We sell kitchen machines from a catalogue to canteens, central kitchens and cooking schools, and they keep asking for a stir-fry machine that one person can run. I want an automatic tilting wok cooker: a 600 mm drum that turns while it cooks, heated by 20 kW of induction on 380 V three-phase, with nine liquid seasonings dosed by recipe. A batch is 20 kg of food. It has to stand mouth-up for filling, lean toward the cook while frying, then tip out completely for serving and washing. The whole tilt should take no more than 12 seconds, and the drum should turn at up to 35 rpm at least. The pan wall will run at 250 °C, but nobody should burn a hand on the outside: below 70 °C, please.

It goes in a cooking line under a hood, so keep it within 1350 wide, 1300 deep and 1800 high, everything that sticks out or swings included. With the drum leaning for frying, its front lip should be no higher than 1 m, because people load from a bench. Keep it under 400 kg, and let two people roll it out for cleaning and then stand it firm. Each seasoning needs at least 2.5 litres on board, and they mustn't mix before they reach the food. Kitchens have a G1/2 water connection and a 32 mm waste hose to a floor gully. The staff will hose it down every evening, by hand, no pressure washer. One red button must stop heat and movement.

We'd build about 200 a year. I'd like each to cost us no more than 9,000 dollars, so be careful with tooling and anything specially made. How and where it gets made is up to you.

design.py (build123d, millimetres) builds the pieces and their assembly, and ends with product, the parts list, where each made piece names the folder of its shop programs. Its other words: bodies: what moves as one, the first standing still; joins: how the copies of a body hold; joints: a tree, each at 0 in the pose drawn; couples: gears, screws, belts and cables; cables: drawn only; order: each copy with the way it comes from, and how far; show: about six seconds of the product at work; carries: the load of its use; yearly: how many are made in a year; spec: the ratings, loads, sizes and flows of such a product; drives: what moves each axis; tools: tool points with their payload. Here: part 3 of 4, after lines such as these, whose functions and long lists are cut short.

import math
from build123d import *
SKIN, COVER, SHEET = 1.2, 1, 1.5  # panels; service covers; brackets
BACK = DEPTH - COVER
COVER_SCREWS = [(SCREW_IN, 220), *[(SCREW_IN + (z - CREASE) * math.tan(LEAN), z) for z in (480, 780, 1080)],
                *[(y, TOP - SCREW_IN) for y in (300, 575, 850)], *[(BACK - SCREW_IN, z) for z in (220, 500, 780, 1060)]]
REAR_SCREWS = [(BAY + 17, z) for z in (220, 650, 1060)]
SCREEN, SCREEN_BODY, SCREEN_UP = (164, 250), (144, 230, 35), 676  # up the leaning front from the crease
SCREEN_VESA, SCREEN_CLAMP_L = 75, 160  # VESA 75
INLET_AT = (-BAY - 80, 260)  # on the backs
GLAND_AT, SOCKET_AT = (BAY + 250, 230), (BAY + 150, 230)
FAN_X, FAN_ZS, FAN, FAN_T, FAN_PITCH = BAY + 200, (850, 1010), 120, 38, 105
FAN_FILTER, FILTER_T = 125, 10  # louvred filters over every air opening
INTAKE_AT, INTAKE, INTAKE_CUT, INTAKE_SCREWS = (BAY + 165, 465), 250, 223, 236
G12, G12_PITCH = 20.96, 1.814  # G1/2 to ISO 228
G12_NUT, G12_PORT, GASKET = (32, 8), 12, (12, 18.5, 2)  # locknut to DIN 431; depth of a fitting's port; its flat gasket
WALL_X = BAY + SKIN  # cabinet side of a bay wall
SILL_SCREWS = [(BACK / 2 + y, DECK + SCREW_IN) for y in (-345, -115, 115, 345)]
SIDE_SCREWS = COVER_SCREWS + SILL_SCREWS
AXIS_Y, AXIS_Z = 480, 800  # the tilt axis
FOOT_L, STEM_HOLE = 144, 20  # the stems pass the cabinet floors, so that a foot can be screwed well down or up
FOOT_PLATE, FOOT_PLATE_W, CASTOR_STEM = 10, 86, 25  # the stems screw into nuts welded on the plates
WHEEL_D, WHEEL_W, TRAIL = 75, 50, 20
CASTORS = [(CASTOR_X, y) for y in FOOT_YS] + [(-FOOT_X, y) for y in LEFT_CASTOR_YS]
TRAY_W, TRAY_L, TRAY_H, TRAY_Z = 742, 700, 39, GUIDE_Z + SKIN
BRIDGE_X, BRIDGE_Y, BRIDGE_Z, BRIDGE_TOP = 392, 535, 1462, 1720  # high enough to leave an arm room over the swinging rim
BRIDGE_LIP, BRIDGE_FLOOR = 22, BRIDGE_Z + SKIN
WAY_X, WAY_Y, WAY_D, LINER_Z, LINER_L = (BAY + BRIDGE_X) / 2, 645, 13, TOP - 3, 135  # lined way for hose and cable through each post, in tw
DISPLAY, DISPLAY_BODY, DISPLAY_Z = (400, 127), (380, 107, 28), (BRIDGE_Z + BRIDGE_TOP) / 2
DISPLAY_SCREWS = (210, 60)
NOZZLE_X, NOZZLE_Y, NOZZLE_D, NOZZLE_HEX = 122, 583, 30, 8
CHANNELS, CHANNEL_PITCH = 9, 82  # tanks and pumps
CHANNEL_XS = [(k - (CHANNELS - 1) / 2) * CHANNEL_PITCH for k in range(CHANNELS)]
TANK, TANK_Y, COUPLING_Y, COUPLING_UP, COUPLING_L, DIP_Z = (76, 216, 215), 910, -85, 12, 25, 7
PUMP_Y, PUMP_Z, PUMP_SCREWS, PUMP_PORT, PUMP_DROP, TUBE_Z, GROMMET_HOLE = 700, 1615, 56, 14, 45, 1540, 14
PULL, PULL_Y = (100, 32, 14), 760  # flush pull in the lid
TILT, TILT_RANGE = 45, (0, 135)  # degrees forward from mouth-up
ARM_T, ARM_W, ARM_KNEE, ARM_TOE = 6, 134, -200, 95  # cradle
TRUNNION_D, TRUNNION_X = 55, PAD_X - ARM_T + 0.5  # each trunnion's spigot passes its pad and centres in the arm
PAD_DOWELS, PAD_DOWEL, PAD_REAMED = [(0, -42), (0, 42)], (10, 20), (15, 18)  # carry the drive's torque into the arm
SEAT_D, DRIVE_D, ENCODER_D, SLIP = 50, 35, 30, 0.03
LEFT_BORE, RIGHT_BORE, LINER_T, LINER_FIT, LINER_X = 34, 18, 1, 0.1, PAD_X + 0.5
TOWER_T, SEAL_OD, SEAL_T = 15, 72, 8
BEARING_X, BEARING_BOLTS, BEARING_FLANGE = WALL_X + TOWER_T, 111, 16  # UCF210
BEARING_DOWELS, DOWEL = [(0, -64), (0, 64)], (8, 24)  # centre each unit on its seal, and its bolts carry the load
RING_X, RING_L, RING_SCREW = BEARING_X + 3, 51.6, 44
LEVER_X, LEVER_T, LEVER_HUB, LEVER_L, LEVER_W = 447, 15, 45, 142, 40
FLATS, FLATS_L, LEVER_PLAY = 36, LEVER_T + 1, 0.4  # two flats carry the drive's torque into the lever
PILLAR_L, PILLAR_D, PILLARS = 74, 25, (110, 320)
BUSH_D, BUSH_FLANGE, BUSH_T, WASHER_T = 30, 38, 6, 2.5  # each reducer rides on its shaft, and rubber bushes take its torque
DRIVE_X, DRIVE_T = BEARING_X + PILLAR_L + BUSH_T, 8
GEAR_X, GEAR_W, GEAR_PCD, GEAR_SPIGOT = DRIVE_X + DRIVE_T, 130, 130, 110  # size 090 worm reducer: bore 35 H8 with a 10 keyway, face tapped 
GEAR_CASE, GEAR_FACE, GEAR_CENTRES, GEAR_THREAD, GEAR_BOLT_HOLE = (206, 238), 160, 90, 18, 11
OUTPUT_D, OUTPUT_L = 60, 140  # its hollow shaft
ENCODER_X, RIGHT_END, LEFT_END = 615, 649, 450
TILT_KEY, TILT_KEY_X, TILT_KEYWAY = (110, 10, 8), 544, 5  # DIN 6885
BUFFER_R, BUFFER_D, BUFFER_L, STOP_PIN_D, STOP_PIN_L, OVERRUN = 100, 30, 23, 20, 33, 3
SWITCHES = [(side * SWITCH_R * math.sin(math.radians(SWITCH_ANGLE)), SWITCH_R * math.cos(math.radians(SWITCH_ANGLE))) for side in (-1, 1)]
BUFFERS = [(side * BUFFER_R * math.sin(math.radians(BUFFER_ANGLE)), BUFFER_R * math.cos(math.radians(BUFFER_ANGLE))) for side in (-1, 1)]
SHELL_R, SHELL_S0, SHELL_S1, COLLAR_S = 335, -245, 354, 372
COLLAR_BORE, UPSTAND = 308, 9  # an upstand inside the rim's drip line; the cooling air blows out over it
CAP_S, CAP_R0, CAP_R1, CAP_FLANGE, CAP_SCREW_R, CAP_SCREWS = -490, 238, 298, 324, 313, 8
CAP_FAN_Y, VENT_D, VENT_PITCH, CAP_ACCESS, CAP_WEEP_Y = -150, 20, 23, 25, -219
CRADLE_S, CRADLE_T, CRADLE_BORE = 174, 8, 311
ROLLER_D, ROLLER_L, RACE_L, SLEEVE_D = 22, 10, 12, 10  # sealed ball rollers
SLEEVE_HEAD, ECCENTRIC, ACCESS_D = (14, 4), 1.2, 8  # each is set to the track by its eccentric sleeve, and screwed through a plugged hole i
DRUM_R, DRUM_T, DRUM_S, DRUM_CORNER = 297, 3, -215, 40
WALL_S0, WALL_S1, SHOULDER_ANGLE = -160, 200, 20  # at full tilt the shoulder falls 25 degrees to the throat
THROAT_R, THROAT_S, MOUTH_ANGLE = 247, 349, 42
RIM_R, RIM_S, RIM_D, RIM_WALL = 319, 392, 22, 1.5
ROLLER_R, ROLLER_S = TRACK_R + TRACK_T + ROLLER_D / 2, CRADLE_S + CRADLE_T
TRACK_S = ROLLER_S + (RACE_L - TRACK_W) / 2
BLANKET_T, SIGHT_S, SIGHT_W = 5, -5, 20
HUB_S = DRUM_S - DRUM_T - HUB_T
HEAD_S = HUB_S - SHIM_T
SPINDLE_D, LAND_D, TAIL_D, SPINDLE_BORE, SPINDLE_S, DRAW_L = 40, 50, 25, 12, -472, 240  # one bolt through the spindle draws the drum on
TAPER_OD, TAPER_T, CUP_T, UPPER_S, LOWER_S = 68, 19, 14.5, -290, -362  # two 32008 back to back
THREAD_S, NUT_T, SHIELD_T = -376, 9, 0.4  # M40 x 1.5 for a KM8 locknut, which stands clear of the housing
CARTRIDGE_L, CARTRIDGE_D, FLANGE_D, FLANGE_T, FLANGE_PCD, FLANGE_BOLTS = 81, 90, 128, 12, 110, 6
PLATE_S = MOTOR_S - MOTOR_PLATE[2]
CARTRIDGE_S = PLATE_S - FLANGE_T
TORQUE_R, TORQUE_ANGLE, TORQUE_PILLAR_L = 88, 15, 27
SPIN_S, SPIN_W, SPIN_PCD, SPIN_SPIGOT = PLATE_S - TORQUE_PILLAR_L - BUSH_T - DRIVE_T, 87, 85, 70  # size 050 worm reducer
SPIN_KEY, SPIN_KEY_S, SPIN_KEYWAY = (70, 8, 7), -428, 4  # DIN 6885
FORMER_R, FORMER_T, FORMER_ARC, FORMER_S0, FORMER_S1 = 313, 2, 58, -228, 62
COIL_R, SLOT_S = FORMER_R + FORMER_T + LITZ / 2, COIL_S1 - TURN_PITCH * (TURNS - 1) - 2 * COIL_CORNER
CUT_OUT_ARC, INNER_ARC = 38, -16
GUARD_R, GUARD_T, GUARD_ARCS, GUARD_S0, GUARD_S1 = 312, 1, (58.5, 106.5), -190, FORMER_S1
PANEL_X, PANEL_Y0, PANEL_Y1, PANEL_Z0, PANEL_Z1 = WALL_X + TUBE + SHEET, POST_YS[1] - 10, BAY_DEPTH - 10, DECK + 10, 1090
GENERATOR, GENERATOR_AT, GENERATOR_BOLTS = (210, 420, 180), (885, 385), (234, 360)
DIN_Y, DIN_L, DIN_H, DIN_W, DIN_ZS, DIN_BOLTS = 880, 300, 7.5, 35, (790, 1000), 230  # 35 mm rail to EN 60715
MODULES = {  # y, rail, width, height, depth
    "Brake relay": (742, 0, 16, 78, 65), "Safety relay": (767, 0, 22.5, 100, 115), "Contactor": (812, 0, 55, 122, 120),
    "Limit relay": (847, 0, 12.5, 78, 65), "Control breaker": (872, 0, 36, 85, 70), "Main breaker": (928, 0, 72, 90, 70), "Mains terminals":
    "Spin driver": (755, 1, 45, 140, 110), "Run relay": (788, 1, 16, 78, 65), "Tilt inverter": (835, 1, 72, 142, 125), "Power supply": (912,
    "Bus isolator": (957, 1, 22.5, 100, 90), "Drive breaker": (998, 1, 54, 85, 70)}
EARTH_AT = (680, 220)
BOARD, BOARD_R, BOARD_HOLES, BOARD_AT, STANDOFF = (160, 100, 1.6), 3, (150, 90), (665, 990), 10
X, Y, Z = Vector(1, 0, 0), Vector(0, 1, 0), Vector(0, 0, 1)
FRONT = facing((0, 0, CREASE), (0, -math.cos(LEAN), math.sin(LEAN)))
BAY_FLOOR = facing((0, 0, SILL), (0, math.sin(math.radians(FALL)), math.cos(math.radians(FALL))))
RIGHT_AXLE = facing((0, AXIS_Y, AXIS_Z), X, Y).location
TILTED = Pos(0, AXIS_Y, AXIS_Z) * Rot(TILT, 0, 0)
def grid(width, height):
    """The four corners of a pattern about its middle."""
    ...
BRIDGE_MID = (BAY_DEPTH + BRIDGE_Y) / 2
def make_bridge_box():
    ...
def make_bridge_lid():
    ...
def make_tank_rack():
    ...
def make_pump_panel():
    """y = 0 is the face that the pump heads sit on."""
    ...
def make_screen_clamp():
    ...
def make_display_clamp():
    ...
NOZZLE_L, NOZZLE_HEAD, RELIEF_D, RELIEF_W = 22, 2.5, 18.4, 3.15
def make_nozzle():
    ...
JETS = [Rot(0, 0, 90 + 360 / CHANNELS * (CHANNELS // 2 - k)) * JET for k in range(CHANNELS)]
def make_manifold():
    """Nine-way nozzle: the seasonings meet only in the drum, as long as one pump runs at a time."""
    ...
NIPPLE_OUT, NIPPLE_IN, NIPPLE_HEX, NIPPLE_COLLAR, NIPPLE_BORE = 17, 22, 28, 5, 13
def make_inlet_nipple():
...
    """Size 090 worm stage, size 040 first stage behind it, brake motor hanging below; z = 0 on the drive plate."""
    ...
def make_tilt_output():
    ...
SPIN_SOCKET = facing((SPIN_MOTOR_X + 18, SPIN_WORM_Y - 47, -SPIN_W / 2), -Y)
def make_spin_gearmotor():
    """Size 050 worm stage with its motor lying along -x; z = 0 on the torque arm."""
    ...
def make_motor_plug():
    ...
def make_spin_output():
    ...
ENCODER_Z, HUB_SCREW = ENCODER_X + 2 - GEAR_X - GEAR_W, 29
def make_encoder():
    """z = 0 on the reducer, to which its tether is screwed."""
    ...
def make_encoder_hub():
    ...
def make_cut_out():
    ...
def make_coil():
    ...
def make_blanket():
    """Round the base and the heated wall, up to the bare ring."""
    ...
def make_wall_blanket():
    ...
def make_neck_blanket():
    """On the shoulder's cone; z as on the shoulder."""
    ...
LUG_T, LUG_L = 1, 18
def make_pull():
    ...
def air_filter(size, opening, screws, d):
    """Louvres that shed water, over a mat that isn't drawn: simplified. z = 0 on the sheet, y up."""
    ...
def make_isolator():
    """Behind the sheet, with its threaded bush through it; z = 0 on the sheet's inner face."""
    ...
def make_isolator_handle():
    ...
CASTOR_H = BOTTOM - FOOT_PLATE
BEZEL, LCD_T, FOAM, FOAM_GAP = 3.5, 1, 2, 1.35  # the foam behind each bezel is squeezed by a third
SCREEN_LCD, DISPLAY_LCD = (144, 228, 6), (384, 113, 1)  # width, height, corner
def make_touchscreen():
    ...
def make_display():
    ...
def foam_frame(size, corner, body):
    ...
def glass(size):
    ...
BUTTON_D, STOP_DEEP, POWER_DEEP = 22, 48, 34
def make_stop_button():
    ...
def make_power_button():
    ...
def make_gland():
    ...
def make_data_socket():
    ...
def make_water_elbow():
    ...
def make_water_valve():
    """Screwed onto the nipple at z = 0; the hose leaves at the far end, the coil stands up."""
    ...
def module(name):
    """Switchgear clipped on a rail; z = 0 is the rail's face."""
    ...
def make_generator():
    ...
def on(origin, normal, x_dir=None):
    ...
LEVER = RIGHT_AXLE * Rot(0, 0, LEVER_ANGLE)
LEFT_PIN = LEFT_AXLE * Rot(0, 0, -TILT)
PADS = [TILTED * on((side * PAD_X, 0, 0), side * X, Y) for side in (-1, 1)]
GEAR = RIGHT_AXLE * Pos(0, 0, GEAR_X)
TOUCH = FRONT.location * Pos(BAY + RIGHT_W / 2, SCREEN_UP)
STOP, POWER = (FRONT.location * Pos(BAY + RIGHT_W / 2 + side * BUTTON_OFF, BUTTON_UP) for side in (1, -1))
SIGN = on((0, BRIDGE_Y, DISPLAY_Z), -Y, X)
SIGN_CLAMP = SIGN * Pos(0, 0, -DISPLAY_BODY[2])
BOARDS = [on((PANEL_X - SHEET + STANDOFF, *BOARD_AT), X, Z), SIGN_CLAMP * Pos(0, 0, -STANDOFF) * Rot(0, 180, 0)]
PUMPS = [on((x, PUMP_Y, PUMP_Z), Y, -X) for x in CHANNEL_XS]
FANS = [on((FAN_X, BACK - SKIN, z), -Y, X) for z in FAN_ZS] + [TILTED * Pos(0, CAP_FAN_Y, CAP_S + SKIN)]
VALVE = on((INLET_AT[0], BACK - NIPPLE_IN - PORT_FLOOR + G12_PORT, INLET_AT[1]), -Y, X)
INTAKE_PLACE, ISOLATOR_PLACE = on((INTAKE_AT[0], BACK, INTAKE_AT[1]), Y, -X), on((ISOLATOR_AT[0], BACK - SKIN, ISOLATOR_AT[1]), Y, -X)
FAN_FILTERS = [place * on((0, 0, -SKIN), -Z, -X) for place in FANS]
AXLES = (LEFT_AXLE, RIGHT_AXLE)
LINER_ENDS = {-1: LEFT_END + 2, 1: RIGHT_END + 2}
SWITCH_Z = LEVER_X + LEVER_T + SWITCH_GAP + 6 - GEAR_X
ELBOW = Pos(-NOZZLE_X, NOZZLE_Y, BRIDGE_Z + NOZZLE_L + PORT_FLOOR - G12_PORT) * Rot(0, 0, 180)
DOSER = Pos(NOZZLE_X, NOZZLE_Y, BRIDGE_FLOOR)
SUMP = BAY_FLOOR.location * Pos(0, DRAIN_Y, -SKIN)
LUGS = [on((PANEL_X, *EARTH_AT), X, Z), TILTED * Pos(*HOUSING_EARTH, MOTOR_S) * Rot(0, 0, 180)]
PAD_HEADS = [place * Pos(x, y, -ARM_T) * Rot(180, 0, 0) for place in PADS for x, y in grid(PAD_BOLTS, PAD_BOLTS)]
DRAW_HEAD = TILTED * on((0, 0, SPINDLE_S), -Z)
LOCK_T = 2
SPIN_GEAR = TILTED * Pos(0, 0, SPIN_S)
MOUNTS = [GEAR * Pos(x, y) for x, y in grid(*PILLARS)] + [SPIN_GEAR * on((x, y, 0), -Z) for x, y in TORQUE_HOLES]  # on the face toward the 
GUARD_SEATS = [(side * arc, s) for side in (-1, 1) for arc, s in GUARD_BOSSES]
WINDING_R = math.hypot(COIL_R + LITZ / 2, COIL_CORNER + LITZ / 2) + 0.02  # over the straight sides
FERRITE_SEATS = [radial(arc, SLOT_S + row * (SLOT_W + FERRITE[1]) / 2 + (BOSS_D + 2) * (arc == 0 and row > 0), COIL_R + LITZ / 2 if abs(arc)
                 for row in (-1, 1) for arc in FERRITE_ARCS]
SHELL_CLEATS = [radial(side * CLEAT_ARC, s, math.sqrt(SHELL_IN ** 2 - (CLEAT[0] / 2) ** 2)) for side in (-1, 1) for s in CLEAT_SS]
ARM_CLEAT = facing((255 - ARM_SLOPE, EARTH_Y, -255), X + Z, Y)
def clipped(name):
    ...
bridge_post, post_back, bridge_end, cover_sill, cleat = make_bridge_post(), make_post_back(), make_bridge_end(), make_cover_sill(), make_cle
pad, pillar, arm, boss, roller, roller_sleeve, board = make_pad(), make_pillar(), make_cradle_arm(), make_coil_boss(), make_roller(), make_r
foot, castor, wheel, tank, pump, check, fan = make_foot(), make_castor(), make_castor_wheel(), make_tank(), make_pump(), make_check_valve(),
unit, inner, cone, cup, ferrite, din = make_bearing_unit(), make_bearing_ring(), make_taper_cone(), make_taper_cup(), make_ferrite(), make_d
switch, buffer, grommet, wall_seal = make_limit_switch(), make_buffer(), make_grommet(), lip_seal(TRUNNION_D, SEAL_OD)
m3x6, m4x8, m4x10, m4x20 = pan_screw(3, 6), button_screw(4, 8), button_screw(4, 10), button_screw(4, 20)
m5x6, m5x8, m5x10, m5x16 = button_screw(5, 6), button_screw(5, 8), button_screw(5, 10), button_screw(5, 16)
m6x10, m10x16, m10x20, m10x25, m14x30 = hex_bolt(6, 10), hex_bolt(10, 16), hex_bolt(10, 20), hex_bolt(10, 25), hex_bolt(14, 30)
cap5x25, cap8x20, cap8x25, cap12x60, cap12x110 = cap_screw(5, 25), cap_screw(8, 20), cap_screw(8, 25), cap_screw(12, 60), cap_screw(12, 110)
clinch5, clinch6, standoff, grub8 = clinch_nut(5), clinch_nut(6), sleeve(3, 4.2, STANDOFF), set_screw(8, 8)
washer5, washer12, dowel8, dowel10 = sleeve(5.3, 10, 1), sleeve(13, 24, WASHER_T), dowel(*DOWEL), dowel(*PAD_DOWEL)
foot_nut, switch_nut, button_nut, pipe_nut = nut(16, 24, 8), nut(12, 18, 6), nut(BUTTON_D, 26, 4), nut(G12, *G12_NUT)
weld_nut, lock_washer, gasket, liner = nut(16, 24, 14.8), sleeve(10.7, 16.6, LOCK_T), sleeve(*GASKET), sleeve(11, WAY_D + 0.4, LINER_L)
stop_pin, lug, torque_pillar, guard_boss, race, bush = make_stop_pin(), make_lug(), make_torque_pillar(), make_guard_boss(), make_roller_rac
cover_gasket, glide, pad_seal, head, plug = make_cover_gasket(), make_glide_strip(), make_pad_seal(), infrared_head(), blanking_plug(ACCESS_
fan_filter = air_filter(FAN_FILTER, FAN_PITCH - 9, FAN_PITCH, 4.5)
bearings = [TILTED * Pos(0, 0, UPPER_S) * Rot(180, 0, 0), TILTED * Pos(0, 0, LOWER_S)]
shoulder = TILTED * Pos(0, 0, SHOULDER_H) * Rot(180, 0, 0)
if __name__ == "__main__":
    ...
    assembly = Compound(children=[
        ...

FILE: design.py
        Pos(0, BRIDGE_MID, BRIDGE_Z) * make_bridge_box(),  # Bridge box-1
        *[Pos(side * BRIDGE_X, BRIDGE_MID, BRIDGE_Z) * Rot(0, 0, 90 - 90 * side) * bridge_end for side in (-1, 1)],  # Bridge end
        Pos(0, BRIDGE_MID, BRIDGE_TOP) * make_bridge_lid(),  # Bridge lid-1
        Pos(0, PULL_Y, BRIDGE_TOP) * make_pull(),  # Lid pull-1
        *[Pos(side * WAY_X, WAY_Y, LINER_Z + k * LINER_L) * liner for k in (0, 1) for side in (-1, 1)],  # Post liner
        Pos(0, TANK_Y, BRIDGE_FLOOR) * make_tank_rack(),  # Tank rack-1
        Pos(0, PUMP_Y, BRIDGE_FLOOR) * make_pump_panel(),  # Pump panel-1
        *[Pos(x, TANK_Y, BRIDGE_FLOOR) * tank for x in CHANNEL_XS],  # Tank
        *[place * pump for place in PUMPS],  # Pump
        *[place * on((0, side * PUMP_SCREWS / 2, -SHEET), -Z) * m4x10 for place in PUMPS for side in (-1, 1)],  # Pump screw
        *[on((x - PUMP_PORT, PUMP_Y, TUBE_Z), -Y) * grommet for x in CHANNEL_XS],  # Grommet
        Pos(-NOZZLE_X, NOZZLE_Y, BRIDGE_Z) * make_nozzle(),  # Nozzle-1
        DOSER * make_manifold(),  # Manifold-1
        *[DOSER * seat * check for seat in JETS],  # Check valve
        *[place * pipe_nut for place in (Pos(-NOZZLE_X, NOZZLE_Y, BRIDGE_FLOOR), on((INLET_AT[0], BACK - SKIN, INLET_AT[1]), -Y, X))],  # Pipe nut
        ELBOW * make_water_elbow(),  # Water elbow-1
        *[place * Pos(0, 0, G12_PORT - GASKET[2]) * gasket for place in (ELBOW, VALVE)],  # Water gasket
        on((INLET_AT[0], BACK, INLET_AT[1]), Y, X) * make_inlet_nipple(),  # Inlet nipple-1
        VALVE * make_water_valve(),  # Water valve-1
        SIGN * make_display(),  # Display-1
        SIGN * Pos(0, 0, BEZEL - LCD_T) * glass(DISPLAY_LCD),  # Display glass-1
        SIGN * foam_frame(DISPLAY, 1, DISPLAY_BODY),  # Display gasket-1
        SIGN_CLAMP * make_display_clamp(),  # Display clamp-1
        *[SIGN_CLAMP * on((x, y, -SHEET), -Z) * m4x8 for x, y in grid(*DISPLAY_SCREWS)],  # Screen screw
        TOUCH * make_touchscreen(),  # Touchscreen-1
        TOUCH * Pos(0, 0, BEZEL - LCD_T) * glass(SCREEN_LCD),  # Touch glass-1
        TOUCH * foam_frame(SCREEN, 12, SCREEN_BODY),  # Screen gasket-1
        TOUCH * Pos(0, 0, -SCREEN_BODY[2]) * Rot(0, 0, 90) * make_screen_clamp(),  # Screen clamp-1
        *[TOUCH * on((x, y, -SCREEN_BODY[2] - SHEET), -Z) * m4x8 for x, y in grid(SCREEN_VESA, SCREEN_VESA)],  # Screen screw
        STOP * make_stop_button(),  # Stop button-1
        POWER * make_power_button(),  # Power button-1
        *[place * on((0, 0, -SKIN), -Z) * button_nut for place in (STOP, POWER)],  # Button nut

        Pos(PANEL_X, 0, 0) * make_mounting_plate(),  # Mounting plate-1
        on((PANEL_X, *GENERATOR_AT), X, Y) * make_generator(),  # Generator-1
        *[on((PANEL_X - SHEET, y, z), -X) * clinch6 for y, z in GENERATOR_HOLES],  # Generator nut
        *[on((PANEL_X + 2, y, z), X) * m6x10 for y, z in GENERATOR_HOLES],  # Generator bolt
        *[on((PANEL_X, DIN_Y, z), X, Y) * din for z in DIN_ZS],  # Din rail
        *[on((PANEL_X - SHEET, y, z), -X) * clinch5 for y, z in DIN_HOLES],  # Rail nut
        *[on((PANEL_X + 1, y, z), X) * m5x6 for y, z in DIN_HOLES],  # Rail screw
        clipped("Mains terminals") * module("Mains terminals"),  # Mains terminals-1
        clipped("Main breaker") * module("Main breaker"),  # Main breaker-1
        clipped("Control breaker") * module("Control breaker"),  # Control breaker-1
        clipped("Contactor") * module("Contactor"),  # Contactor-1
        clipped("Safety relay") * module("Safety relay"),  # Safety relay-1
        clipped("Brake relay") * module("Brake relay"),  # Brake relay-1
        clipped("Run relay") * module("Run relay"),  # Run relay-1
        clipped("Limit relay") * module("Limit relay"),  # Limit relay-1
        clipped("Power supply") * module("Power supply"),  # Power supply-1
        clipped("Tilt inverter") * module("Tilt inverter"),  # Tilt inverter-1
        clipped("Spin driver") * module("Spin driver"),  # Spin driver-1
        clipped("Bus isolator") * module("Bus isolator"),  # Bus isolator-1
        clipped("Drive breaker") * module("Drive breaker"),  # Drive breaker-1
        *[place * lug for place in LUGS],  # Earth lug
        LUGS[1] * Pos(0, 0, LUG_T) * m6x10,  # Earth screw-1
        on((PANEL_X - SHEET, *EARTH_AT), X) * make_earth_stud(),  # Earth stud-1
        LUGS[0] * Pos(0, 0, LUG_T) * nut(6, 10, 5.2),  # Earth nut-1
        *[place * board for place in BOARDS],  # IO board
        *[place * Pos(x, y, -STANDOFF) * standoff for place in BOARDS for x, y in grid(*BOARD_HOLES)],  # Standoff
        *[place * Pos(x, y, BOARD[2]) * m3x6 for place in BOARDS for x, y in grid(*BOARD_HOLES)],  # Board screw
        *[place * fan for place in FANS],  # Fan
        *[place * fan_filter for place in FAN_FILTERS],  # Fan filter
        *[place * Pos(x, y, FILTER_T) * m4x20 for place in FAN_FILTERS for x, y in grid(FAN_PITCH, FAN_PITCH)],  # Fan screw
        INTAKE_PLACE * air_filter(INTAKE, INTAKE_CUT - 6, INTAKE_SCREWS, 5.5),  # Intake filter-1
        *[INTAKE_PLACE * on((x, y, -SKIN), -Z) * clinch5 for x, y in grid(INTAKE_SCREWS, INTAKE_SCREWS)],  # Intake nut

        *[INTAKE_PLACE * Pos(x, y, FILTER_T) * m5x16 for x, y in grid(INTAKE_SCREWS, INTAKE_SCREWS)],  # Intake screw
        ISOLATOR_PLACE * make_isolator(),  # Isolator-1
        ISOLATOR_PLACE * Pos(0, 0, SKIN) * make_isolator_handle(),  # Isolator handle-1
        on((GLAND_AT[0], BACK, GLAND_AT[1]), Y) * make_gland(),  # Gland-1
        on((GLAND_AT[0], BACK - SKIN, GLAND_AT[1]), -Y) * nut(32, 36, 6),  # Gland nut-1
        on((SOCKET_AT[0], BACK, SOCKET_AT[1]), Y) * make_data_socket(),  # Data socket-1
        on((SOCKET_AT[0], BACK - SKIN, SOCKET_AT[1]), -Y) * nut(16, 19, 4),  # Socket nut-1

        *[place * pad for place in PADS],  # Pad
        LEFT_PIN * Pos(0, 0, TRUNNION_X) * make_left_trunnion(),  # Left trunnion-1
        LEVER * Pos(0, 0, TRUNNION_X) * make_right_trunnion(),  # Right trunnion-1
        *[place * Pos(0, 0, LOCK_T) * m10x20 for place in PAD_HEADS],  # Pad bolt
        *[place * lock_washer for place in [*PAD_HEADS, DRAW_HEAD]],  # Lock washer
        *[place * Pos(x, y, 0.5 - ARM_T) * dowel10 for place in PADS for x, y in PAD_DOWELS],  # Pad dowel
        *[TILTED * Rot(0, 0, turn) * pad_seal for turn in (180, 0)],  # Pad seal
        LEFT_PIN * Pos(0, 0, LINER_X) * sleeve(LEFT_BORE - 2 * LINER_T, LEFT_BORE + LINER_FIT, LINER_ENDS[-1] - LINER_X),  # Left liner-1
        LEVER * Pos(0, 0, LINER_X) * sleeve(RIGHT_BORE - 2 * LINER_T, RIGHT_BORE + LINER_FIT, LINER_ENDS[1] - LINER_X),  # Right liner-1
        *[place * Pos(x, y, BEARING_X + BEARING_FLANGE - 2 - DOWEL[1]) * dowel8 for place in AXLES for x, y in BEARING_DOWELS],  # Bearing dowel
        *[place * Pos(0, 0, WALL_X + SEAL_T) * Rot(180, 0, 0) * wall_seal for place in AXLES],  # Wall seal
        *[place * Pos(0, 0, BEARING_X) * unit for place in AXLES],  # Bearing unit
        *[place * Pos(0, 0, RING_X) * inner for place in AXLES],  # Bearing ring
        *[place * on((0, (SEAT_D - SLIP) / 2 + 8, RING_X + RING_SCREW), Y) * grub8 for place in AXLES],  # Ring screw
        *[place * Pos(x, y, BEARING_X + BEARING_FLANGE) * m14x30 for place in AXLES for x, y in grid(BEARING_BOLTS, BEARING_BOLTS)],  # Bearing bolt
        LEVER * Pos(0, 0, TILT_KEY_X) * key(TILT_KEY, DRIVE_D, TILT_KEYWAY),  # Tilt key-1
        LEVER * Pos(-LEVER_PLAY / 2 + 0.02, 0, LEVER_X) * make_stop_lever(),  # Stop lever-1
        LEVER * on((-FLATS / 2 - 25, 0, LEVER_X + LEVER_T / 2), -X) * set_screw(8, 25),  # Lever screw-1
        *[RIGHT_AXLE * Pos(x, y, BEARING_X) * pillar for x, y in grid(*PILLARS)],  # Pillar
        *[place * face * bush for place in MOUNTS for face in (on((0, 0, -DRIVE_T), -Z), Pos())],  # Rubber bush
        *[place * Pos(0, 0, BUSH_T) * washer12 for place in MOUNTS],  # Bush washer
        *[place * Pos(0, 0, BUSH_T + WASHER_T) * cap12x110 for place in MOUNTS[:4]],  # Pillar screw
        RIGHT_AXLE * Pos(0, 0, DRIVE_X) * make_drive_plate(),  # Drive plate-1
        GEAR * make_tilt_gearmotor(),  # Tilt gearmotor-1
        LEVER * Pos(0, 0, GEAR_X - (OUTPUT_L - GEAR_W) / 2) * make_tilt_output(),  # Tilt output-1
        *[GEAR * on((x, y, -DRIVE_T), -Z) * m10x25 for x, y in GEAR_HOLES],  # Gear bolt
        *[GEAR * Pos(x, y, -STOP_PIN_L) * stop_pin for x, y in BUFFERS],  # Stop pin
        *[GEAR * Pos(x, y, -STOP_PIN_L) * buffer for x, y in BUFFERS],  # Buffer
        *[GEAR * Pos(x, y, SWITCH_Z) * switch for x, y in SWITCHES],  # Limit switch
        *[GEAR * Pos(x, y) * switch_nut for x, y in SWITCHES],  # Switch nut
        GEAR * Pos(0, 0, GEAR_W) * make_encoder(),  # Encoder-1
        RIGHT_AXLE * Pos(0, 0, ENCODER_X) * make_encoder_hub(),  # Encoder hub-1
        RIGHT_AXLE * on((0, (ENCODER_D - SLIP) / 2 + 5, ENCODER_X + HUB_SCREW), Y) * set_screw(4, 5),  # Encoder screw-1
        *[GEAR * Pos(x, y, GEAR_W + 2) * m10x16 for x, y in GEAR_HOLES[::2]],  # Encoder bolt

        TILTED * Pos(0, 0, SHELL_S0) * make_shell(),  # Shell-1
        TILTED * Pos(0, 0, COLLAR_S + UPSTAND - SKIN) * Rot(180, 0, 0) * make_collar(),  # Collar-1
        *[TILTED * Pos(x, y, COLLAR_S) * plug for x, y in ROLLER_HOLES],  # Collar plug
        TILTED * Pos(0, 0, SHELL_S0) * make_base_ring(),  # Base ring-1
        TILTED * Pos(0, 0, CRADLE_S) * make_cradle_ring(),  # Cradle ring-1
        *[TILTED * Rot(0, 0, turn) * arm for turn in (180, 0)],  # Cradle arm
        TILTED * Pos(0, 0, PLATE_S) * make_motor_plate(),  # Motor plate-1
        *[TILTED * place.location * Rot(180, 0, 0) * cleat for place in SHELL_CLEATS],  # Cleat
        TILTED * ARM_CLEAT.location * cleat,  # Cleat-7
        TILTED * Pos(0, 0, CAP_S + SKIN) * make_end_cap(),  # End cap-1
        TILTED * on((0, 0, CAP_S), -Z) * blanking_plug(CAP_ACCESS),  # Cap plug-1
        *[TILTED * on((x, y, SHELL_S0 - SKIN), -Z) * m5x8 for x, y in CAP_HOLES],  # Cap screw
        *[TILTED * radial(arc, s, FORMER_R + FORMER_T).location * boss for arc, s in BOSSES],  # Coil boss
        TILTED * make_coil_former(),  # Coil former-1
        *[TILTED * radial(arc, s, FORMER_R).location * Rot(180, 0, 0) * m5x10 for arc, s in BOSSES],  # Former screw
        TILTED * make_coil(),  # Coil-1
        *[TILTED * seat.location * ferrite for seat in FERRITE_SEATS],  # Ferrite
        TILTED * radial(CUT_OUT_ARC, SLOT_S, WINDING_R).location * make_cut_out(),  # Cut out-1
        *[TILTED * radial(arc, s, GUARD_R + GUARD_T).location * guard_boss for arc, s in GUARD_SEATS],  # Guard boss
        TILTED * make_left_lead_guard(),  # Left lead guard-1
        TILTED * make_right_lead_guard(),  # Right lead guard-1
        *[TILTED * radial(arc, s, GUARD_R).location * Rot(180, 0, 0) * m5x10 for arc, s in GUARD_SEATS],  # Guard screw
        TILTED * SENSOR_SEATS[0].location * Pos(0, 0, -0.08) * head,  # Thermometer-1
        TILTED * SENSOR_SEATS[1].location * Pos(0, 0, -0.08) * head,  # Heat limiter-1
        *[TILTED * seat.location * Pos(0, 0, GUARD_T) * switch_nut for seat in SENSOR_SEATS],  # Sensor nut
        *[TILTED * place * race for place in ROLLERS],  # Roller race
        *[TILTED * place * roller for place in ROLLERS],  # Roller
        *[TILTED * place * Pos(0, 0, RACE_L + SLEEVE_HEAD[1]) * Rot(180, 0, 0) * roller_sleeve for place in ROLLERS],  # Roller sleeve
        *[TILTED * Pos(x, y, ROLLER_S + RACE_L + SLEEVE_HEAD[1]) * washer5 for x, y in ROLLER_HOLES],  # Roller washer
        *[TILTED * Pos(x, y, ROLLER_S + RACE_L + SLEEVE_HEAD[1] + 1) * cap5x25 for x, y in ROLLER_HOLES],  # Roller screw
        SPIN_GEAR * make_spin_gearmotor(),  # Spin gearmotor-1
        SPIN_GEAR * Pos(0, 0, -SPIN_W - 2.5) * make_spin_output(),  # Spin output-1
        SPIN_GEAR * SPIN_SOCKET.location * make_motor_plug(),  # Motor plug-1
        SPIN_GEAR * make_torque_arm(),  # Torque arm-1
        *[SPIN_GEAR * Pos(x, y, DRIVE_T) * cap8x20 for x, y in SPIN_HOLES],  # Reducer screw
        *[TILTED * Pos(x, y, PLATE_S - TORQUE_PILLAR_L) * torque_pillar for x, y in TORQUE_HOLES],  # Torque pillar
        *[place * Pos(0, 0, BUSH_T + WASHER_T) * cap12x60 for place in MOUNTS[4:]],  # Torque screw
        TILTED * Pos(0, 0, CARTRIDGE_S) * make_bearing_housing(),  # Bearing housing-1
        *[TILTED * on((x, y, CARTRIDGE_S), -Z) * cap8x25 for x, y in FLANGE_HOLES],  # Flange screw
        *[place * cup for place in bearings],  # Taper cup
        *[place * cone for place in bearings],  # Taper cone
        TILTED * Pos(0, 0, CARTRIDGE_S + CARTRIDGE_L) * Rot(180, 0, 0) * lip_seal(LAND_D, TAPER_OD),  # Spindle seal-1
        TILTED * Pos(0, 0, SPINDLE_S) * make_spindle(),  # Spindle-1
        bearings[1] * make_grease_shield(),  # Grease shield-1
        TILTED * Pos(0, 0, LOWER_S - SHIELD_T - NUT_T) * make_spindle_nut(),  # Spindle nut-1
        TILTED * Pos(0, 0, SPIN_KEY_S) * key(SPIN_KEY, TAIL_D, SPIN_KEYWAY),  # Spin key-1
        *[TILTED * Pos(x, y, HEAD_S - DOWEL[1] / 2) * dowel8 for x, y in HUB_DOWELS],  # Hub dowel
        TILTED * Pos(0, 0, HEAD_S) * make_drum_shim(),  # Drum shim-1
        TILTED * Pos(0, 0, HUB_S) * make_hub(),  # Hub-1
        TILTED * Pos(0, 0, DRUM_S) * make_drum_base(),  # Drum base-1
        TILTED * Pos(0, 0, WALL_S0) * make_drum_wall(),  # Drum wall-1
        TILTED * Pos(0, 0, TRACK_S) * make_drum_track(),  # Drum track-1
        shoulder * make_drum_shoulder(),  # Drum shoulder-1
        TILTED * Pos(0, 0, THROAT_S + DRUM_T) * make_drum_mouth(),  # Drum mouth-1
        TILTED * Pos(0, 0, RIM_S) * make_drum_rim(),  # Drum rim-1
        TILTED * on((DRUM_T / 2, -DRUM_R, DRUM_S), -X, Z) * make_drum_rib(),  # Drum rib-1
        TILTED * make_blanket(),  # Blanket-1
        TILTED * Pos(0, 0, SIGHT_S + SIGHT_W / 2) * make_wall_blanket(),  # Wall blanket-1
        shoulder * make_neck_blanket(),  # Neck blanket-1
        DRAW_HEAD * Pos(0, 0, LOCK_T) * cap_screw(10, DRAW_L),  # Drum bolt-1
    ])


# ---------------------------------------------------------------- the product

def copies(name, count, first=1):
    return [f"{name}-{k}" for k in range(first, first + count)]


def spot(place, *point):
    """A point of a placed piece, in the product."""
    return (place * Pos(*point)).position


def way(place, *direction):
    return spot(place, *direction) - place.position


def made(names, material="stainless steel 304", finish="brushed stainless steel", **more):
    return {name: {"folder": name.lower().replace(" ", "_"), "material": material, "finish": finish, **more} for name in names}


def bought(name, finish, grams, material=None, threads=None):
    return {"bought": name, "finish": finish, "grams": grams, **({"material": material} if material else {}), **({"threads": threads} if threads else {})}


def stainless(grade, **parts):
    return {name.replace("_", " "): {"bought": size, "material": f"stainless steel {grade}", "finish": "stainless steel"} for name, size in parts.items()}


def thread(male, d, pitch, z0, z1, points=((0, 0),)):
    return [{"male": male, "d": d, "pitch": pitch, "from": [x, y, z0], "to": [x, y, z1]} for x, y in points]


def joined(how, first, others):
    return [[first, other, how] for other in others]


def pairs(how, firsts, seconds):
    return [[a, b, how] for a, b in zip(firsts, seconds)]


def put(names, direction=None, travel=40, **more):
    return {"put": [names] if isinstance(names, str) else names, **({"from": list(direction), "travel": travel} if direction is not None else {}), **more}


def moved(names, *path, **more):
    return put(names, path=[list(move) for move in path], **more)


def group(name, *steps):
    return {"group": name, "steps": list(steps)}


STEEL, SS = "stainless steel", "stainless steel 304"
TILT_UNIT = "double worm gearmotor, reducer 040/090 600:1, hollow shaft bore 35, 0.25 kW 380 V brake motor"
SPIN_UNIT = "worm gearmotor, reducer 050 40:1, brushless motor 0.4 kW 1600 rpm with Hall sensors"
ROLLER_UNIT = "sealed double-row ball bearing roller 10 x 22 x 12, stainless, PFPE grease for 250 C"
LAGGING = "glass-faced aerogel blanket, 5 mm, for 650 C"
PIECES = {
    **made(["Cross beam", "Base rail", "Post", "Side tie", "Rear tie", "Left foot plate", "Right foot plate", "Left floor", "Right floor", "Left tower plate",
            "Right tower plate", "Bay wall", "Bay floor", "Rear wall", "Drain", "Tray guide", "Rear ledge", "Tray", "Strainer", "Left hood", "Right hood",
            "Left lower front", "Right lower front", "Side cover", "Rear cover", "Bridge post", "Post back", "Bridge box", "Bridge end", "Bridge lid",
            "Stop pin", "Tank rack", "Pump panel", "Display clamp", "Screen clamp", "Mounting plate", "Pad", "Left trunnion", "Right trunnion",
            "Stop lever", "Pillar", "Drive plate", "Base ring", "Cradle ring", "Cradle arm", "Motor plate", "Coil boss", "Roller sleeve", "Spindle",
            "Cleat", "Cover sill", "Key pin", "Strainer pull", "Manifold", "Guard boss", "Left lead guard", "Right lead guard", "Torque arm", "Torque pillar", "Drum shim"]),
    **made(["Shell", "Collar", "End cap"], finish="polished stainless steel"),
    **made(["Drum base", "Drum wall", "Drum shoulder", "Drum mouth", "Drum rim", "Drum rib"], "stainless steel 430", "black paint"),
    **made(["Drum track", "Hub"], "stainless steel 430"),
    **made(["Nozzle"], threads=thread(True, G12, G12_PITCH, NOZZLE_L, 3)),
    **made(["Inlet nipple"], threads=thread(True, G12, G12_PITCH, -NIPPLE_IN, -3) + thread(True, G12, G12_PITCH, NIPPLE_COLLAR + NIPPLE_OUT, NIPPLE_COLLAR + 3)),
    **made(["Bearing housing"], "steel C45", "zinc steel"),
    **made(["Coil former"], "PPSU", "#b9a37a plastic"),  # for 180 C
    **made(["IO board"], "FR4", "green plastic"),
    **stainless("420", Cover_nut="CLINCH M5", Intake_nut="CLINCH M5", Rail_nut="CLINCH M5", Generator_nut="CLINCH M6", Standoff=f"STANDOFF M3x{STANDOFF}", Earth_stud="STUD M6x16"),  # harder than the sheet
    # Screws in the housing and at the tilt drive are set with threadlocker, and the check valves with sealant; neither is drawn
    **stainless("304", Earth_nut="ISO4032 M6", Earth_screw="ISO4017 M6x10", Weld_nut="ISO4032 M16", Sensor_nut="ISO4035 M12x1",
                Cover_screw="ISO7380 M5x6", Former_screw="ISO7380 M5x10", Rail_screw="ISO7380 M5x6", Cap_screw="ISO7380 M5x8", Pump_screw="ISO7380 M4x10",
                Screen_screw="ISO7380 M4x8", Fan_screw="ISO7380 M4x20", Board_screw="ISO7045 M3x6", Generator_bolt="ISO4017 M6x10", Encoder_bolt="ISO4017 M10x16",
                Gear_bolt="ISO4017 M10x25", Drum_bolt=f"ISO4762 M10x{DRAW_L}", Pad_bolt="ISO4017 M10x20", Bearing_bolt="ISO4017 M14x30", Reducer_screw="ISO4762 M8x20",
                Roller_screw="ISO4762 M5x25", Flange_screw="ISO4762 M8x25", Pillar_screw="ISO4762 M12x110", Torque_screw="ISO4762 M12x60", Ring_screw="ISO4026 M8x8",
                Encoder_screw="ISO4026 M4x5", Lever_screw="ISO4026 M8x25", Roller_washer="ISO7089 M5", Bush_washer="ISO7089 M12", Foot_nut="ISO4035 M16",
                Switch_nut="ISO4035 M12x1", Guard_screw="ISO7380 M5x10", Intake_screw="ISO7380 M5x16",
                Pad_dowel="ISO2338 10x20", Bearing_dowel="ISO2338 8x24", Hub_dowel="ISO2338 8x24"),
    "Lock washer": bought("wedge-locking washer pair M10, stainless", STEEL, 2, "stainless steel 316"),
    "Earth lug": bought("ring terminal M6, tinned copper", "tin", 3, "copper"),
    "Water gasket": bought("flat gasket G1/2, 18.5 x 12 x 2", "black rubber", 1, "rubber EPDM"),
    "Screen gasket": bought("self-adhesive foam gasket 2 mm for the touch panel", "black rubber", 3, "foam"),
    "Display gasket": bought("self-adhesive foam gasket 2 mm for the bar display", "black rubber", 4, "foam"),
    "Cover gasket": bought("self-adhesive closed-cell foam strip 23 x 1.5", "black rubber", 25, "foam"),
    "Pad seal": bought("food-grade silicone sealant", "#c4c8ca rubber", 4, "silicone"),
    "Collar plug": bought("blanking plug for an 8 hole", "#c4c8ca rubber", 1, "silicone"),
    "Cap plug": bought("blanking plug for a 25 hole", "#c4c8ca rubber", 3, "silicone"),
    "Left liner": bought("PTFE tube 34 x 1", "white plastic", 28, "PTFE"),
    "Right liner": bought("PTFE tube 18 x 1", "white plastic", 38, "PTFE"),
    "Glide strip": bought("low-friction PET-P glide strip 25 x 2, on acrylic foam tape", "light grey plastic", 70, "PET"),
    "Rubber bush": bought("flanged rubber bush 30 / 38, bonded on a steel tube of 13 bore", "black rubber", 18, "rubber EPDM"),
    "Drain elbow": bought("butt-weld elbow 32 x 1.5, 90 degrees, stainless", STEEL, 86, SS),
    "Pipe nut": bought("locknut G1/2, stainless", STEEL, 34, SS, thread(False, G12, G12_PITCH, 0, G12_NUT[1])),
    "Post liner": bought("silicone sleeving, bore 11, wall 1.2", "white rubber", 7, "silicone"),
    "Lid pull": bought("flush pull 110 x 42, stainless", STEEL, 60, SS),
    "Foot": bought("levelling foot M16, disc 92, stainless", STEEL, 650, SS, thread(True, 16, 2, FOOT_L, 40)),
    "Castor": bought("swivel castor 75 x 50, 200 kg, M16 stem", STEEL, 330, SS, thread(True, 16, 2, CASTOR_H + CASTOR_STEM, CASTOR_H)),
    "Castor wheel": bought("swivel castor 75 x 50, 200 kg, M16 stem", "#6b7270 plastic", 230, "TPU"),
    "Tank": bought("seasoning tank 3 l with vented filler cap, dip tube and quick coupling", "white plastic", 250, "PP"),
    "Pump": bought("peristaltic dosing pump 24 V 14 W, 17 ml/s", "#2f5fa8 plastic", 380, None, thread(False, 4, 0.7, 0, 9, [(0, side * PUMP_SCREWS / 2) for side in (-1, 1)])),
    "Check valve": bought("check valve M6 with hose barb, stainless", STEEL, 7, SS, thread(True, 6, 1, 0, -5)),
    "Water elbow": bought("push-in elbow G1/2 to 10 mm hose, stainless", STEEL, 70, SS, thread(False, G12, G12_PITCH, 0, G12_PORT)),
    "Water valve": bought("solenoid valve G1/2, 24 V 6 W, 10 bar", "dark grey plastic", 260, None, thread(False, G12, G12_PITCH, 0, G12_PORT)),
    "Display": bought("bar display 15 inch, 24 V 10 W, RS485", "black plastic", 900, None, thread(False, 4, 0.7, -DISPLAY_BODY[2], 9 - DISPLAY_BODY[2], grid(*DISPLAY_SCREWS))),
    "Display glass": bought("bar display 15 inch, 24 V 10 W, RS485", "#14224a plastic", 110),
    "Touchscreen": bought("touch panel computer 10.1 inch, 24 V 15 W, RS485", "black plastic", 950, None,
                          thread(False, 4, 0.7, -SCREEN_BODY[2], 9 - SCREEN_BODY[2], grid(SCREEN_VESA, SCREEN_VESA))),
    "Touch glass": bought("touch panel computer 10.1 inch, 24 V 15 W, RS485", "#12288a plastic", 80),
    "Stop button": bought("emergency stop button 22 mm, two break contacts", "#e0403c plastic", 55, None, thread(True, BUTTON_D, 1, 0, -14)),
    "Power button": bought("ring-lit push button 22 mm, 24 V, two make contacts", STEEL, 35, None, thread(True, BUTTON_D, 1, 0, -14)),
    "Button nut": bought("panel nut M22 x 1", STEEL, 6, None, thread(False, BUTTON_D, 1, 0, 4)),
    "Gland": bought("cable gland M32 x 1.5 with cord grip", "grey plastic", 30, "PA6", thread(True, 32, 1.5, 0, -12)),
    "Gland nut": bought("gland locknut M32 x 1.5", "grey plastic", 5, "PA6", thread(False, 32, 1.5, 0, 6)),
    "Data socket": bought("M12 panel socket for RS485", STEEL, 20, None, thread(True, 16, 1.5, 0, -16)),
    "Socket nut": bought("panel nut M16 x 1.5", STEEL, 4, None, thread(False, 16, 1.5, 0, 4)),
    "Fan": bought("sealed fan 120 x 38, IP68, 24 V 12 W", "black plastic", 300, None, thread(False, 4, 0.7, 0, FAN_T, grid(FAN_PITCH, FAN_PITCH))),
    "Fan filter": bought("louvred filter IP54 for a 120 opening, with mat and foam seal", "light grey plastic", 70, "PA6"),
    "Intake filter": bought("louvred intake filter 250 x 250, IP54, with mat and foam seal", "light grey plastic", 380, "PA6"),
    "Isolator": bought("rotary main switch, four poles and earth terminal, 63 A, for a 22 hole", "dark grey plastic", 420, None, thread(True, BUTTON_D, 1, 9, 0)),
    "Isolator handle": bought("padlockable handle IP65, M22 x 1", "#e0403c plastic", 45, None, thread(False, BUTTON_D, 1, 0, 10)),
    "Generator": bought("induction generator 380 V 20 kW with filter, heat sink, fans and thermostat", "aluminium", 13000),
    "Din rail": bought("mounting rail 35 x 7.5", "zinc steel", 100),
    "Mains terminals": bought("rail terminals, five poles, 16 mm2, with spring clip", "grey plastic", 160),
    "Main breaker": bought("leakage circuit breaker, four poles, 50 A 30 mA, with rail clip", "white plastic", 480),
    "Control breaker": bought("circuit breaker, two poles, 6 A, with rail clip", "white plastic", 220),
    "Drive breaker": bought("circuit breaker, three poles and neutral, 10 A, with rail clip", "white plastic", 340),
    "Contactor": bought("contactor, four poles, 50 A, coil 24 V, with rail clip", "dark grey plastic", 850),
    "Safety relay": bought("two-channel safety relay 24 V with monitored manual reset, with rail clip", "yellow plastic", 190),
    "Brake relay": bought("brake relay with rectifier, coil 24 V, with rail clip", "blue plastic", 70),
    "Run relay": bought("watchdog relay 24 V, with rail clip", "blue plastic", 70),
    "Limit relay": bought("two-channel interface relay 24 V, with rail clip", "blue plastic", 60),
    "Power supply": bought("power supply 230 V to 24 V 10 A, with rail clip", "aluminium", 950),
    "Tilt inverter": bought("inverter 380 V 0.4 kW 1.5 A, with rail clip", "dark grey plastic", 800),
    "Spin driver": bought("brushless motor driver 230 V 0.75 kW 4 A, with rail clip", "black plastic", 600),
    "Bus isolator": bought("RS485 isolator 24 V, with rail clip", "grey plastic", 110),
    "Grommet": bought("grommet for a 14 hole, bore 8", "black rubber", 1, "silicone"),
    "Wall seal": bought("lip seal 55 x 72 x 8", "black rubber", 20, "rubber FKM"),
    "Spindle seal": bought("lip seal 50 x 68 x 8", "#6a3a22 rubber", 20, "rubber FKM"),
    "Bearing unit": bought("flanged ball bearing unit UCF210", "#2b5a45 paint", 2000, "cast iron"),
    "Bearing ring": bought("flanged ball bearing unit UCF210", "steel", 480, "bearing steel 100Cr6",
                           [{"male": False, "d": 8, "pitch": 1.25, "from": [0, 31.5, RING_SCREW], "to": [0, SEAT_D / 2, RING_SCREW]}]),
    "Taper cup": bought("tapered roller bearing 32008", "steel", 90, "bearing steel 100Cr6"),
    "Taper cone": bought("tapered roller bearing 32008", "steel", 180, "bearing steel 100Cr6"),
    "Grease shield": bought("sealing ring for a 32008, sheet steel", "zinc steel", 8, "steel DC01"),
    "Roller": bought(ROLLER_UNIT, STEEL, 14, "stainless steel 420"),
    "Roller race": bought(ROLLER_UNIT, STEEL, 9, "stainless steel 420"),
    "Spindle nut": bought("self-locking bearing nut M40 x 1.5", "blackened steel", 85, "steel C45", thread(False, SPINDLE_D, 1.5, 0, NUT_T)),
    "Tilt key": bought("parallel key DIN 6885 A 10 x 8 x 110", "steel", 68, "steel C45"),
    "Spin key": bought("parallel key DIN 6885 A 8 x 7 x 70", "steel", 30, "steel C45"),
    "Tilt gearmotor": bought(TILT_UNIT, "#3c6aa6 paint", 21400, None,
                             thread(False, 10, 1.5, 0, GEAR_THREAD, GEAR_HOLES) + thread(False, 10, 1.5, GEAR_W, GEAR_W - GEAR_THREAD, GEAR_HOLES)),
    "Tilt output": bought(TILT_UNIT, "steel", 2000),
    "Spin gearmotor": bought(SPIN_UNIT, "#3c6aa6 paint", 6000, None, thread(False, 8, 1.25, 0, -13, SPIN_HOLES)
                             + [{"male": True, "d": 23, "pitch": 1, "from": SPIN_SOCKET.origin - Y * 10, "to": SPIN_SOCKET.origin}]),
    "Motor plug": bought("keyed round plug M23, IP67", STEEL, 70, None, thread(False, 23, 1, 0, 10)),
    "Spin output": bought(SPIN_UNIT, "steel", 520),
    "Encoder": bought("absolute hollow-shaft encoder, bore 30, 24 V, RS485", "black plastic", 260),
    "Encoder hub": bought("absolute hollow-shaft encoder, bore 30, 24 V, RS485", "aluminium", 45, None,
                          [{"male": False, "d": 4, "pitch": 0.7, "from": [0, 20, HUB_SCREW], "to": [0, ENCODER_D / 2, HUB_SCREW]}]),
    "Limit switch": bought("inductive proximity sensor M12, 24 V, 4 mm", "brass", 25, None, thread(True, 12, 1, -6, 30)),
    "Buffer": bought("polyurethane buffer sleeve 30 x 20 x 23", "#c98a2a plastic", 11, "TPU"),
    "Thermometer": bought("infrared temperature sensor M12, 24 V, reads to 500 C, head for 180 C", "#b9a37a plastic", 12, None, thread(True, 12, 1, 10, 0)),
    "Heat limiter": bought("infrared limit switch M12, 24 V, opens at 280 C or on a fault of its own, head for 180 C", "#b9a37a plastic", 12, None, thread(True, 12, 1, 10, 0)),
    "Cut out": bought("thermal cut-out 150 C", "white plastic", 6),
    "Coil": bought("profiled litz wire 8 x 8, 35 mm2, in a watertight silicone sheath for 180 C", "copper", 4500, "copper"),
    "Ferrite": bought("ferrite tile 130 x 50 x 4", "dark grey plastic", 125),
    **{name: bought(LAGGING, "white felt", grams, "felt") for name, grams in (("Blanket", 560), ("Wall blanket", 290), ("Neck blanket", 210))},
}

MOUTHWARD, REARWARD = way(TILTED, 0, 0, 1), way(TILTED, 0, 1, 0)
FERRITES, BLANKETS = copies("Ferrite", len(FERRITE_SEATS)), ["Blanket-1", "Wall blanket-1", "Neck blanket-1"]
COIL_SET = ["Coil former-1", "Coil-1", *FERRITES, "Cut out-1"]
GUARD_SET = ["Left lead guard-1", "Right lead guard-1", *copies("Guard boss", len(GUARD_SEATS)), *copies("Guard screw", len(GUARD_SEATS)),
             "Thermometer-1", "Heat limiter-1", *copies("Sensor nut", 2)]
SPIN_DRIVE = ["Spin gearmotor-1", "Motor plug-1", "Torque arm-1", *copies("Reducer screw", 4), *copies("Torque pillar", 2), *copies("Rubber bush", 4, 9),
              *copies("Bush washer", 2, 5), *copies("Torque screw", 2)]
BODIES = {
    "frame": ["Cross beam-1"],
    "housing": ["Shell-1", "Collar-1", *copies("Collar plug", 3), "Base ring-1", "Cradle ring-1", *copies("Cradle arm", 2), "Motor plate-1", *copies("Cleat", 5, 3),
                "End cap-1", "Cap plug-1", *copies("Cap screw", CAP_SCREWS), "Fan-3", "Fan filter-3", *copies("Fan screw", 4, 9),
                *copies("Pad", 2), *copies("Pad dowel", 4), *copies("Pad seal", 2), *copies("Pad bolt", 8), *copies("Lock washer", 8),
                "Left trunnion-1", "Right trunnion-1", "Left liner-1", "Right liner-1", *copies("Bearing ring", 2), *copies("Ring screw", 2),
                "Tilt key-1", "Stop lever-1", "Lever screw-1", "Tilt output-1", "Encoder hub-1", "Encoder screw-1",
                *copies("Coil boss", len(BOSSES)), *copies("Former screw", len(BOSSES)), *COIL_SET, *GUARD_SET, "Earth lug-2", "Earth screw-1",
                *[copy for name in ("Roller race", "Roller sleeve", "Roller washer", "Roller screw") for copy in copies(name, 3)],
                *SPIN_DRIVE, "Bearing housing-1", *copies("Flange screw", FLANGE_BOLTS), *copies("Taper cup", 2), "Spindle seal-1"],
    "drum": ["Drum base-1", "Drum wall-1", "Drum shoulder-1", "Drum mouth-1", "Drum rim-1", "Drum rib-1", "Drum track-1", *BLANKETS, "Hub-1", "Drum shim-1", "Drum bolt-1", "Lock washer-9",
             "Spindle-1", *copies("Hub dowel", 2), "Spindle nut-1", "Grease shield-1", "Spin key-1", "Spin output-1", *copies("Taper cone", 2)],
    "tray": ["Tray-1"],
    **{f"roller {k}": [f"Roller-{k}"] for k in (1, 2, 3)},
    **{f"wheel {k}": [f"Castor wheel-{k}"] for k in (1, 2, 3, 4)},
}

SIDE_N, SKIN_N = len(SIDE_SCREWS), len(COVER_SCREWS)
FRONT_NUTS = [f"Cover nut-{1 + k * SIDE_N}" for k in (0, 1)]
HOOD_NUTS = [copies("Cover nut", SKIN_N - 1, 2 + k * SIDE_N) for k in (0, 1)]
SILL_NUTS = [copies("Cover nut", len(SILL_SCREWS), 1 + SKIN_N + k * SIDE_N) for k in (0, 1)]

REAR_NUTS = [copies("Cover nut", len(REAR_SCREWS), 1 + 2 * SIDE_N + k * len(REAR_SCREWS)) for k in (0, 1)]
JOINS = [
    # TIG welds in the frame
    *[join for beam in copies("Cross beam", 2) for join in joined("weld", beam, copies("Base rail", 4))],
    *joined("weld", "Base rail-2", copies("Post", 3)), *joined("weld", "Base rail-3", copies("Post", 3, 4)),
    *joined("weld", "Side tie-1", copies("Post", 2, 2)), *joined("weld", "Side tie-2", copies("Post", 2, 5)), *joined("weld", "Rear tie-1", ["Post-3", "Post-6"]),
    *[join for plate in [*copies("Left foot plate", 4), "Left floor-1"] for join in joined("weld", plate, copies("Base rail", 2))],
    *[join for plate in [*copies("Right foot plate", 2), "Right floor-1"] for join in joined("weld", plate, copies("Base rail", 2, 3))],
    *pairs("weld", copies("Weld nut", 8), [*copies("Left foot plate", 2), *copies("Right foot plate", 2) * 2, *copies("Left foot plate", 2, 3)]),
    *joined("weld", "Left tower plate-1", copies("Post", 2)), *joined("weld", "Right tower plate-1", copies("Post", 2, 4)),
    *joined("weld", "Mounting plate-1", copies("Post", 2, 5)),
    *pairs("weld", copies("Cleat", 2), ["Post-2", "Post-4"]), *pairs("weld", copies("Cover sill", 2), ["Base rail-1", "Base rail-4"]),
    # skins: stitch welds to the frame, seams that show ground flush
    *joined("weld", "Bay wall-1", [*copies("Post", 3), "Base rail-2", "Bay floor-1", "Rear wall-1", "Tray guide-1", "Left hood-1", "Left lower front-1"]),
    *joined("weld", "Bay wall-2", [*copies("Post", 3, 4), "Base rail-3", "Bay floor-1", "Rear wall-1", "Tray guide-2", "Right hood-1", "Right lower front-1"]),
    *joined("weld", "Bay floor-1", ["Rear wall-1", "Drain elbow-1"]), ["Drain-1", "Drain elbow-1", "weld"], ["Rear ledge-1", "Rear wall-1", "weld"],
    ["Key pin-1", "Tray guide-1", "weld"], *pairs("glue", copies("Glide strip", 2), copies("Tray guide", 2)), ["Strainer pull-1", "Strainer-1", "weld"],
    *joined("weld", "Cross beam-2", ["Left hood-1", "Right hood-1"]), *joined("weld", "Cross beam-1", ["Left lower front-1", "Right lower front-1"]),
    *pairs("weld", copies("Bridge post", 2), ["Left hood-1", "Right hood-1"]), *pairs("weld", copies("Bridge post", 2), copies("Post back", 2)),
    *joined("weld", "Bridge box-1", [*copies("Bridge post", 2), *copies("Bridge end", 2), "Tank rack-1", "Pump panel-1", "Manifold-1"]), ["Lid pull-1", "Bridge lid-1", "glue"],
    *pairs("press", copies("Post liner", 2), ["Left hood-1", "Right hood-1"]), *pairs("press", copies("Post liner", 2, 3), ["Bridge box-1"] * 2),
    *pairs("glue", copies("Bay wall", 2), ["Left tower plate-1", "Right tower plate-1"]),  # a ring of sealant, so that no water passes behind the lip seal
    *joined("rests", "Bridge lid-1", copies("Bridge end", 2)), *joined("rests", "Strainer-1", copies("Tray guide", 2)),
    *[[tank, "Bridge box-1", "rests"] for tank in copies("Tank", CHANNELS)],
    # clinched parts
    *pairs("press", FRONT_NUTS, ["Left lower front-1", "Right lower front-1"]), *joined("press", "Left hood-1", HOOD_NUTS[0] + REAR_NUTS[0]),
    *joined("press", "Right hood-1", HOOD_NUTS[1] + REAR_NUTS[1] + copies("Intake nut", 4)),
    *joined("press", "Cover sill-1", SILL_NUTS[0]), *joined("press", "Cover sill-2", SILL_NUTS[1]),
    *joined("press", "Mounting plate-1", [*copies("Generator nut", 4), *copies("Rail nut", 4), *copies("Standoff", 4), "Earth stud-1"]),
    *joined("press", "Display clamp-1", copies("Standoff", 4, 5)),
    *[[f"{name}-1", f"Din rail-{size[1] + 1}", "clamp"] for name, size in MODULES.items()],
    ["Display glass-1", "Display-1", "glue"], ["Touch glass-1", "Touchscreen-1", "glue"],  # bonded as sold
    ["Display gasket-1", "Bridge box-1", "glue"], ["Screen gasket-1", "Right hood-1", "glue"], *pairs("glue", copies("Cover gasket", 2), copies("Side cover", 2)),
    # tilt joint and housing
    *pairs("weld", copies("Pad", 2), ["Left trunnion-1", "Right trunnion-1"]),
    *joined("press", "Pad-1", copies("Pad dowel", 2)), *joined("press", "Pad-2", copies("Pad dowel", 2, 3)),
    *pairs("press", ["Left liner-1", "Right liner-1"], ["Left trunnion-1", "Right trunnion-1"]),
    *pairs("glue", copies("Pad seal", 2), copies("Pad", 2)), *joined("glue", "Shell-1", copies("Pad seal", 2)),
    *joined("press", "Left tower plate-1", copies("Bearing dowel", 2)), *joined("press", "Right tower plate-1", copies("Bearing dowel", 2, 3)),
    *pairs("press", copies("Wall seal", 2), ["Left tower plate-1", "Right tower plate-1"]),
    *joined("weld", "Drive plate-1", copies("Stop pin", 2)), *pairs("press", copies("Buffer", 2), copies("Stop pin", 2)),
    ["Tilt key-1", "Right trunnion-1", "press"], ["Spin key-1", "Spindle-1", "press"],  # tapped into their seats, and shut in by the hollow shafts
    *[join for arm in copies("Cradle arm", 2) for join in joined("weld", arm, ["Motor plate-1", "Cradle ring-1", "Shell-1"])],  # with the shell, each arm is a closed section
    *joined("weld", "Shell-1", ["Cradle ring-1", "Base ring-1", "Collar-1", *copies("Coil boss", len(BOSSES)), *copies("Guard boss", len(GUARD_SEATS)), *copies("Cleat", 4, 3)]),
    ["Cleat-7", "Cradle arm-1", "weld"],
    *joined("glue", "Coil-1", ["Coil former-1", "Cut out-1", *FERRITES]),  # bedded in heat-resistant silicone
    # spin joint and drum
    *joined("press", "Bearing housing-1", [*copies("Taper cup", 2), "Spindle seal-1"]), *joined("press", "Spindle-1", copies("Taper cone", 2) + copies("Hub dowel", 2)),
    *joined("weld", "Drum wall-1", ["Drum base-1", "Drum shoulder-1", "Drum rib-1", "Drum track-1"]), *joined("weld", "Drum mouth-1", ["Drum shoulder-1", "Drum rim-1"]),
    *joined("weld", "Drum base-1", ["Hub-1", "Drum rib-1"]),
    *pairs("glue", BLANKETS, ["Drum base-1", "Drum wall-1", "Drum shoulder-1"]),  # silicate cement
]

SPIN_AT = spot(TILTED, 0, 0, UPPER_S)
JOINTS = [
    {"name": "tilt", "type": "hinge", "on": "frame", "moves": "housing", "at": [0, AXIS_Y, AXIS_Z], "axis": X, "range": [a - TILT for a in TILT_RANGE]},
    {"name": "spin", "type": "hinge", "on": "housing", "moves": "drum", "at": SPIN_AT, "axis": MOUTHWARD},
    {"name": "tray", "type": "slide", "on": "frame", "moves": "tray", "at": [0, TRAY_L / 2, TRAY_Z], "axis": -Y, "range": [0, TRAY_L], "comes_out": True},
    *[{"name": f"roller {k}", "type": "hinge", "on": "housing", "moves": f"roller {k}", "at": spot(TILTED * place, 0, 0, RACE_L / 2), "axis": MOUTHWARD}
      for k, place in enumerate(ROLLERS, 1)],
    # The castors also swivel about their stems; only the wheels are joints
    *[{"name": f"wheel {k}", "type": "hinge", "on": "frame", "moves": f"wheel {k}", "at": [x, y + TRAIL, WHEEL_D / 2], "axis": X} for k, (x, y) in enumerate(CASTORS, 1)],
]

def from_mouth(name, seats, first=1, inward=40):
    """Each copy comes in through the mouth, and then out to its seat (angle, S) on the shell."""
    return [moved(f"{name}-{k}", way(TILTED, *radial(arc, s, 0).z_dir) * -inward, MOUTHWARD * 620) for k, (arc, s) in enumerate(seats, first)]


def mount(first, count, side):
    """The two halves of each rubber mount go into their plate from either face."""
    halves = copies("Rubber bush", 2 * count, 2 * first - 1)
    return [put(halves[::2], -side, 10), put(halves[1::2], side, 10)]


OUT, SENSOR_OUTS = FRONT.z_dir, [way(TILTED, *seat.z_dir) for seat in SENSOR_SEATS]
GUARD_MID = sum(GUARD_ARCS) / 2
RETRACT = SHELL_R - TRUNNION_X + 2  # the trunnions wait so far out while the housing goes in
ORDER = [
    # frame
    put("Cross beam-1"), put(copies("Base rail", 4), Z, 60), put("Cross beam-2", Y, 60),
    put(copies("Left foot plate", 4) + copies("Right foot plate", 2), -Z, 30), put(copies("Weld nut", 8), Z, 50), put(["Left floor-1", "Right floor-1"], Z, 30), put(copies("Post", 6), Z, 30),
    put("Left tower plate-1", -X, 160), put("Right tower plate-1", X, 320), put(copies("Side tie", 2), Z, 120), put("Rear tie-1", Y, 60),
    put("Cleat-1", -X, 20), put("Cleat-2", X, 20),
    group("mounting plate", put("Mounting plate-1"), put([*copies("Generator nut", 4), *copies("Rail nut", 4), *copies("Standoff", 4), "Earth stud-1"], -X, 20)),
    put("@mounting plate", X, 300),
    # skins and bridge
    put(copies("Bay wall", 2), Z, 1120), put("Bay floor-1", Z, 1120), put("Rear wall-1", Z, 1120),
    group("drain", put("Drain elbow-1"), put("Drain-1", way(SUMP, 0, 1, 0), 20)), put("@drain", -BAY_FLOOR.z_dir, 30),
    group("left guide", put("Tray guide-1"), put("Key pin-1", -Y, 60)), put(["@left guide", "Tray guide-2"], -Y, 1070), put("Rear ledge-1", Z, 1020),
    group("left hood", put("Left hood-1"), put(HOOD_NUTS[0], X, 10), put(REAR_NUTS[0], -Y, 10)), put("@left hood", -X, 160),
    group("right hood", put("Right hood-1"), put(HOOD_NUTS[1], -X, 10), put(REAR_NUTS[1] + copies("Intake nut", 4), -Y, 10)), put("@right hood", X, 320),
    group("left front", put("Left lower front-1"), put(FRONT_NUTS[0], X, 10)), put("@left front", -Y, 50),
    group("right front", put("Right lower front-1"), put(FRONT_NUTS[1], -X, 10)), put("@right front", -Y, 50),
    *[step for k, side in ((1, -X), (2, X)) for step in (group(f"sill {k}", put(f"Cover sill-{k}"), put(SILL_NUTS[k - 1], -side, 10)), put(f"@sill {k}", side, 30))],
    put(copies("Bridge post", 2), Z, 20), put(copies("Post back", 2), Z, 280), put(copies("Post liner", 2), Z, 280),
    group("bridge", put("Bridge box-1"), put("Manifold-1", Z, 280), put("Pump panel-1", Z, 280), put("Tank rack-1", X, 790), put("Bridge end-1", -X, 30), put("Bridge end-2", X, 30)),
    put("@bridge", Z, 20), *[moved(f"Post liner-{k}", Z * (LINER_L + 10), side * 40, Z * 260) for k, side in ((3, X), (4, -X))],
    *[step for k in (1, 2, 3, 4) for step in (group(f"foot {k}", put(f"Foot-{k}"), put(f"Foot nut-{k}", Z, 50)), put(f"@foot {k}", -Z, 50))],
    *[put([f"Castor-{k}", f"Castor wheel-{k}"], -Z, 30) for k in (1, 2, 3, 4)],
    # housing, on the bench
    group("spindle", put("Spindle-1"), put(copies("Hub dowel", 2), MOUTHWARD, 20)),
    group("cartridge", put("Bearing housing-1"), put(["Taper cup-1", "Taper cone-1"], MOUTHWARD, 50), put("Spindle seal-1", MOUTHWARD, 20), put("@spindle", MOUTHWARD, 220),
          put(["Taper cup-2", "Taper cone-2"], -MOUTHWARD, 160), put("Grease shield-1", -MOUTHWARD, 140), put("Spindle nut-1", -MOUTHWARD, 140), put("Spin key-1", X, 90)),
    group("spin drive", put(["Spin gearmotor-1", "Spin output-1"]), put("Torque arm-1", MOUTHWARD, 20), put(copies("Reducer screw", 4), MOUTHWARD, 30), *mount(5, 2, -MOUTHWARD)),
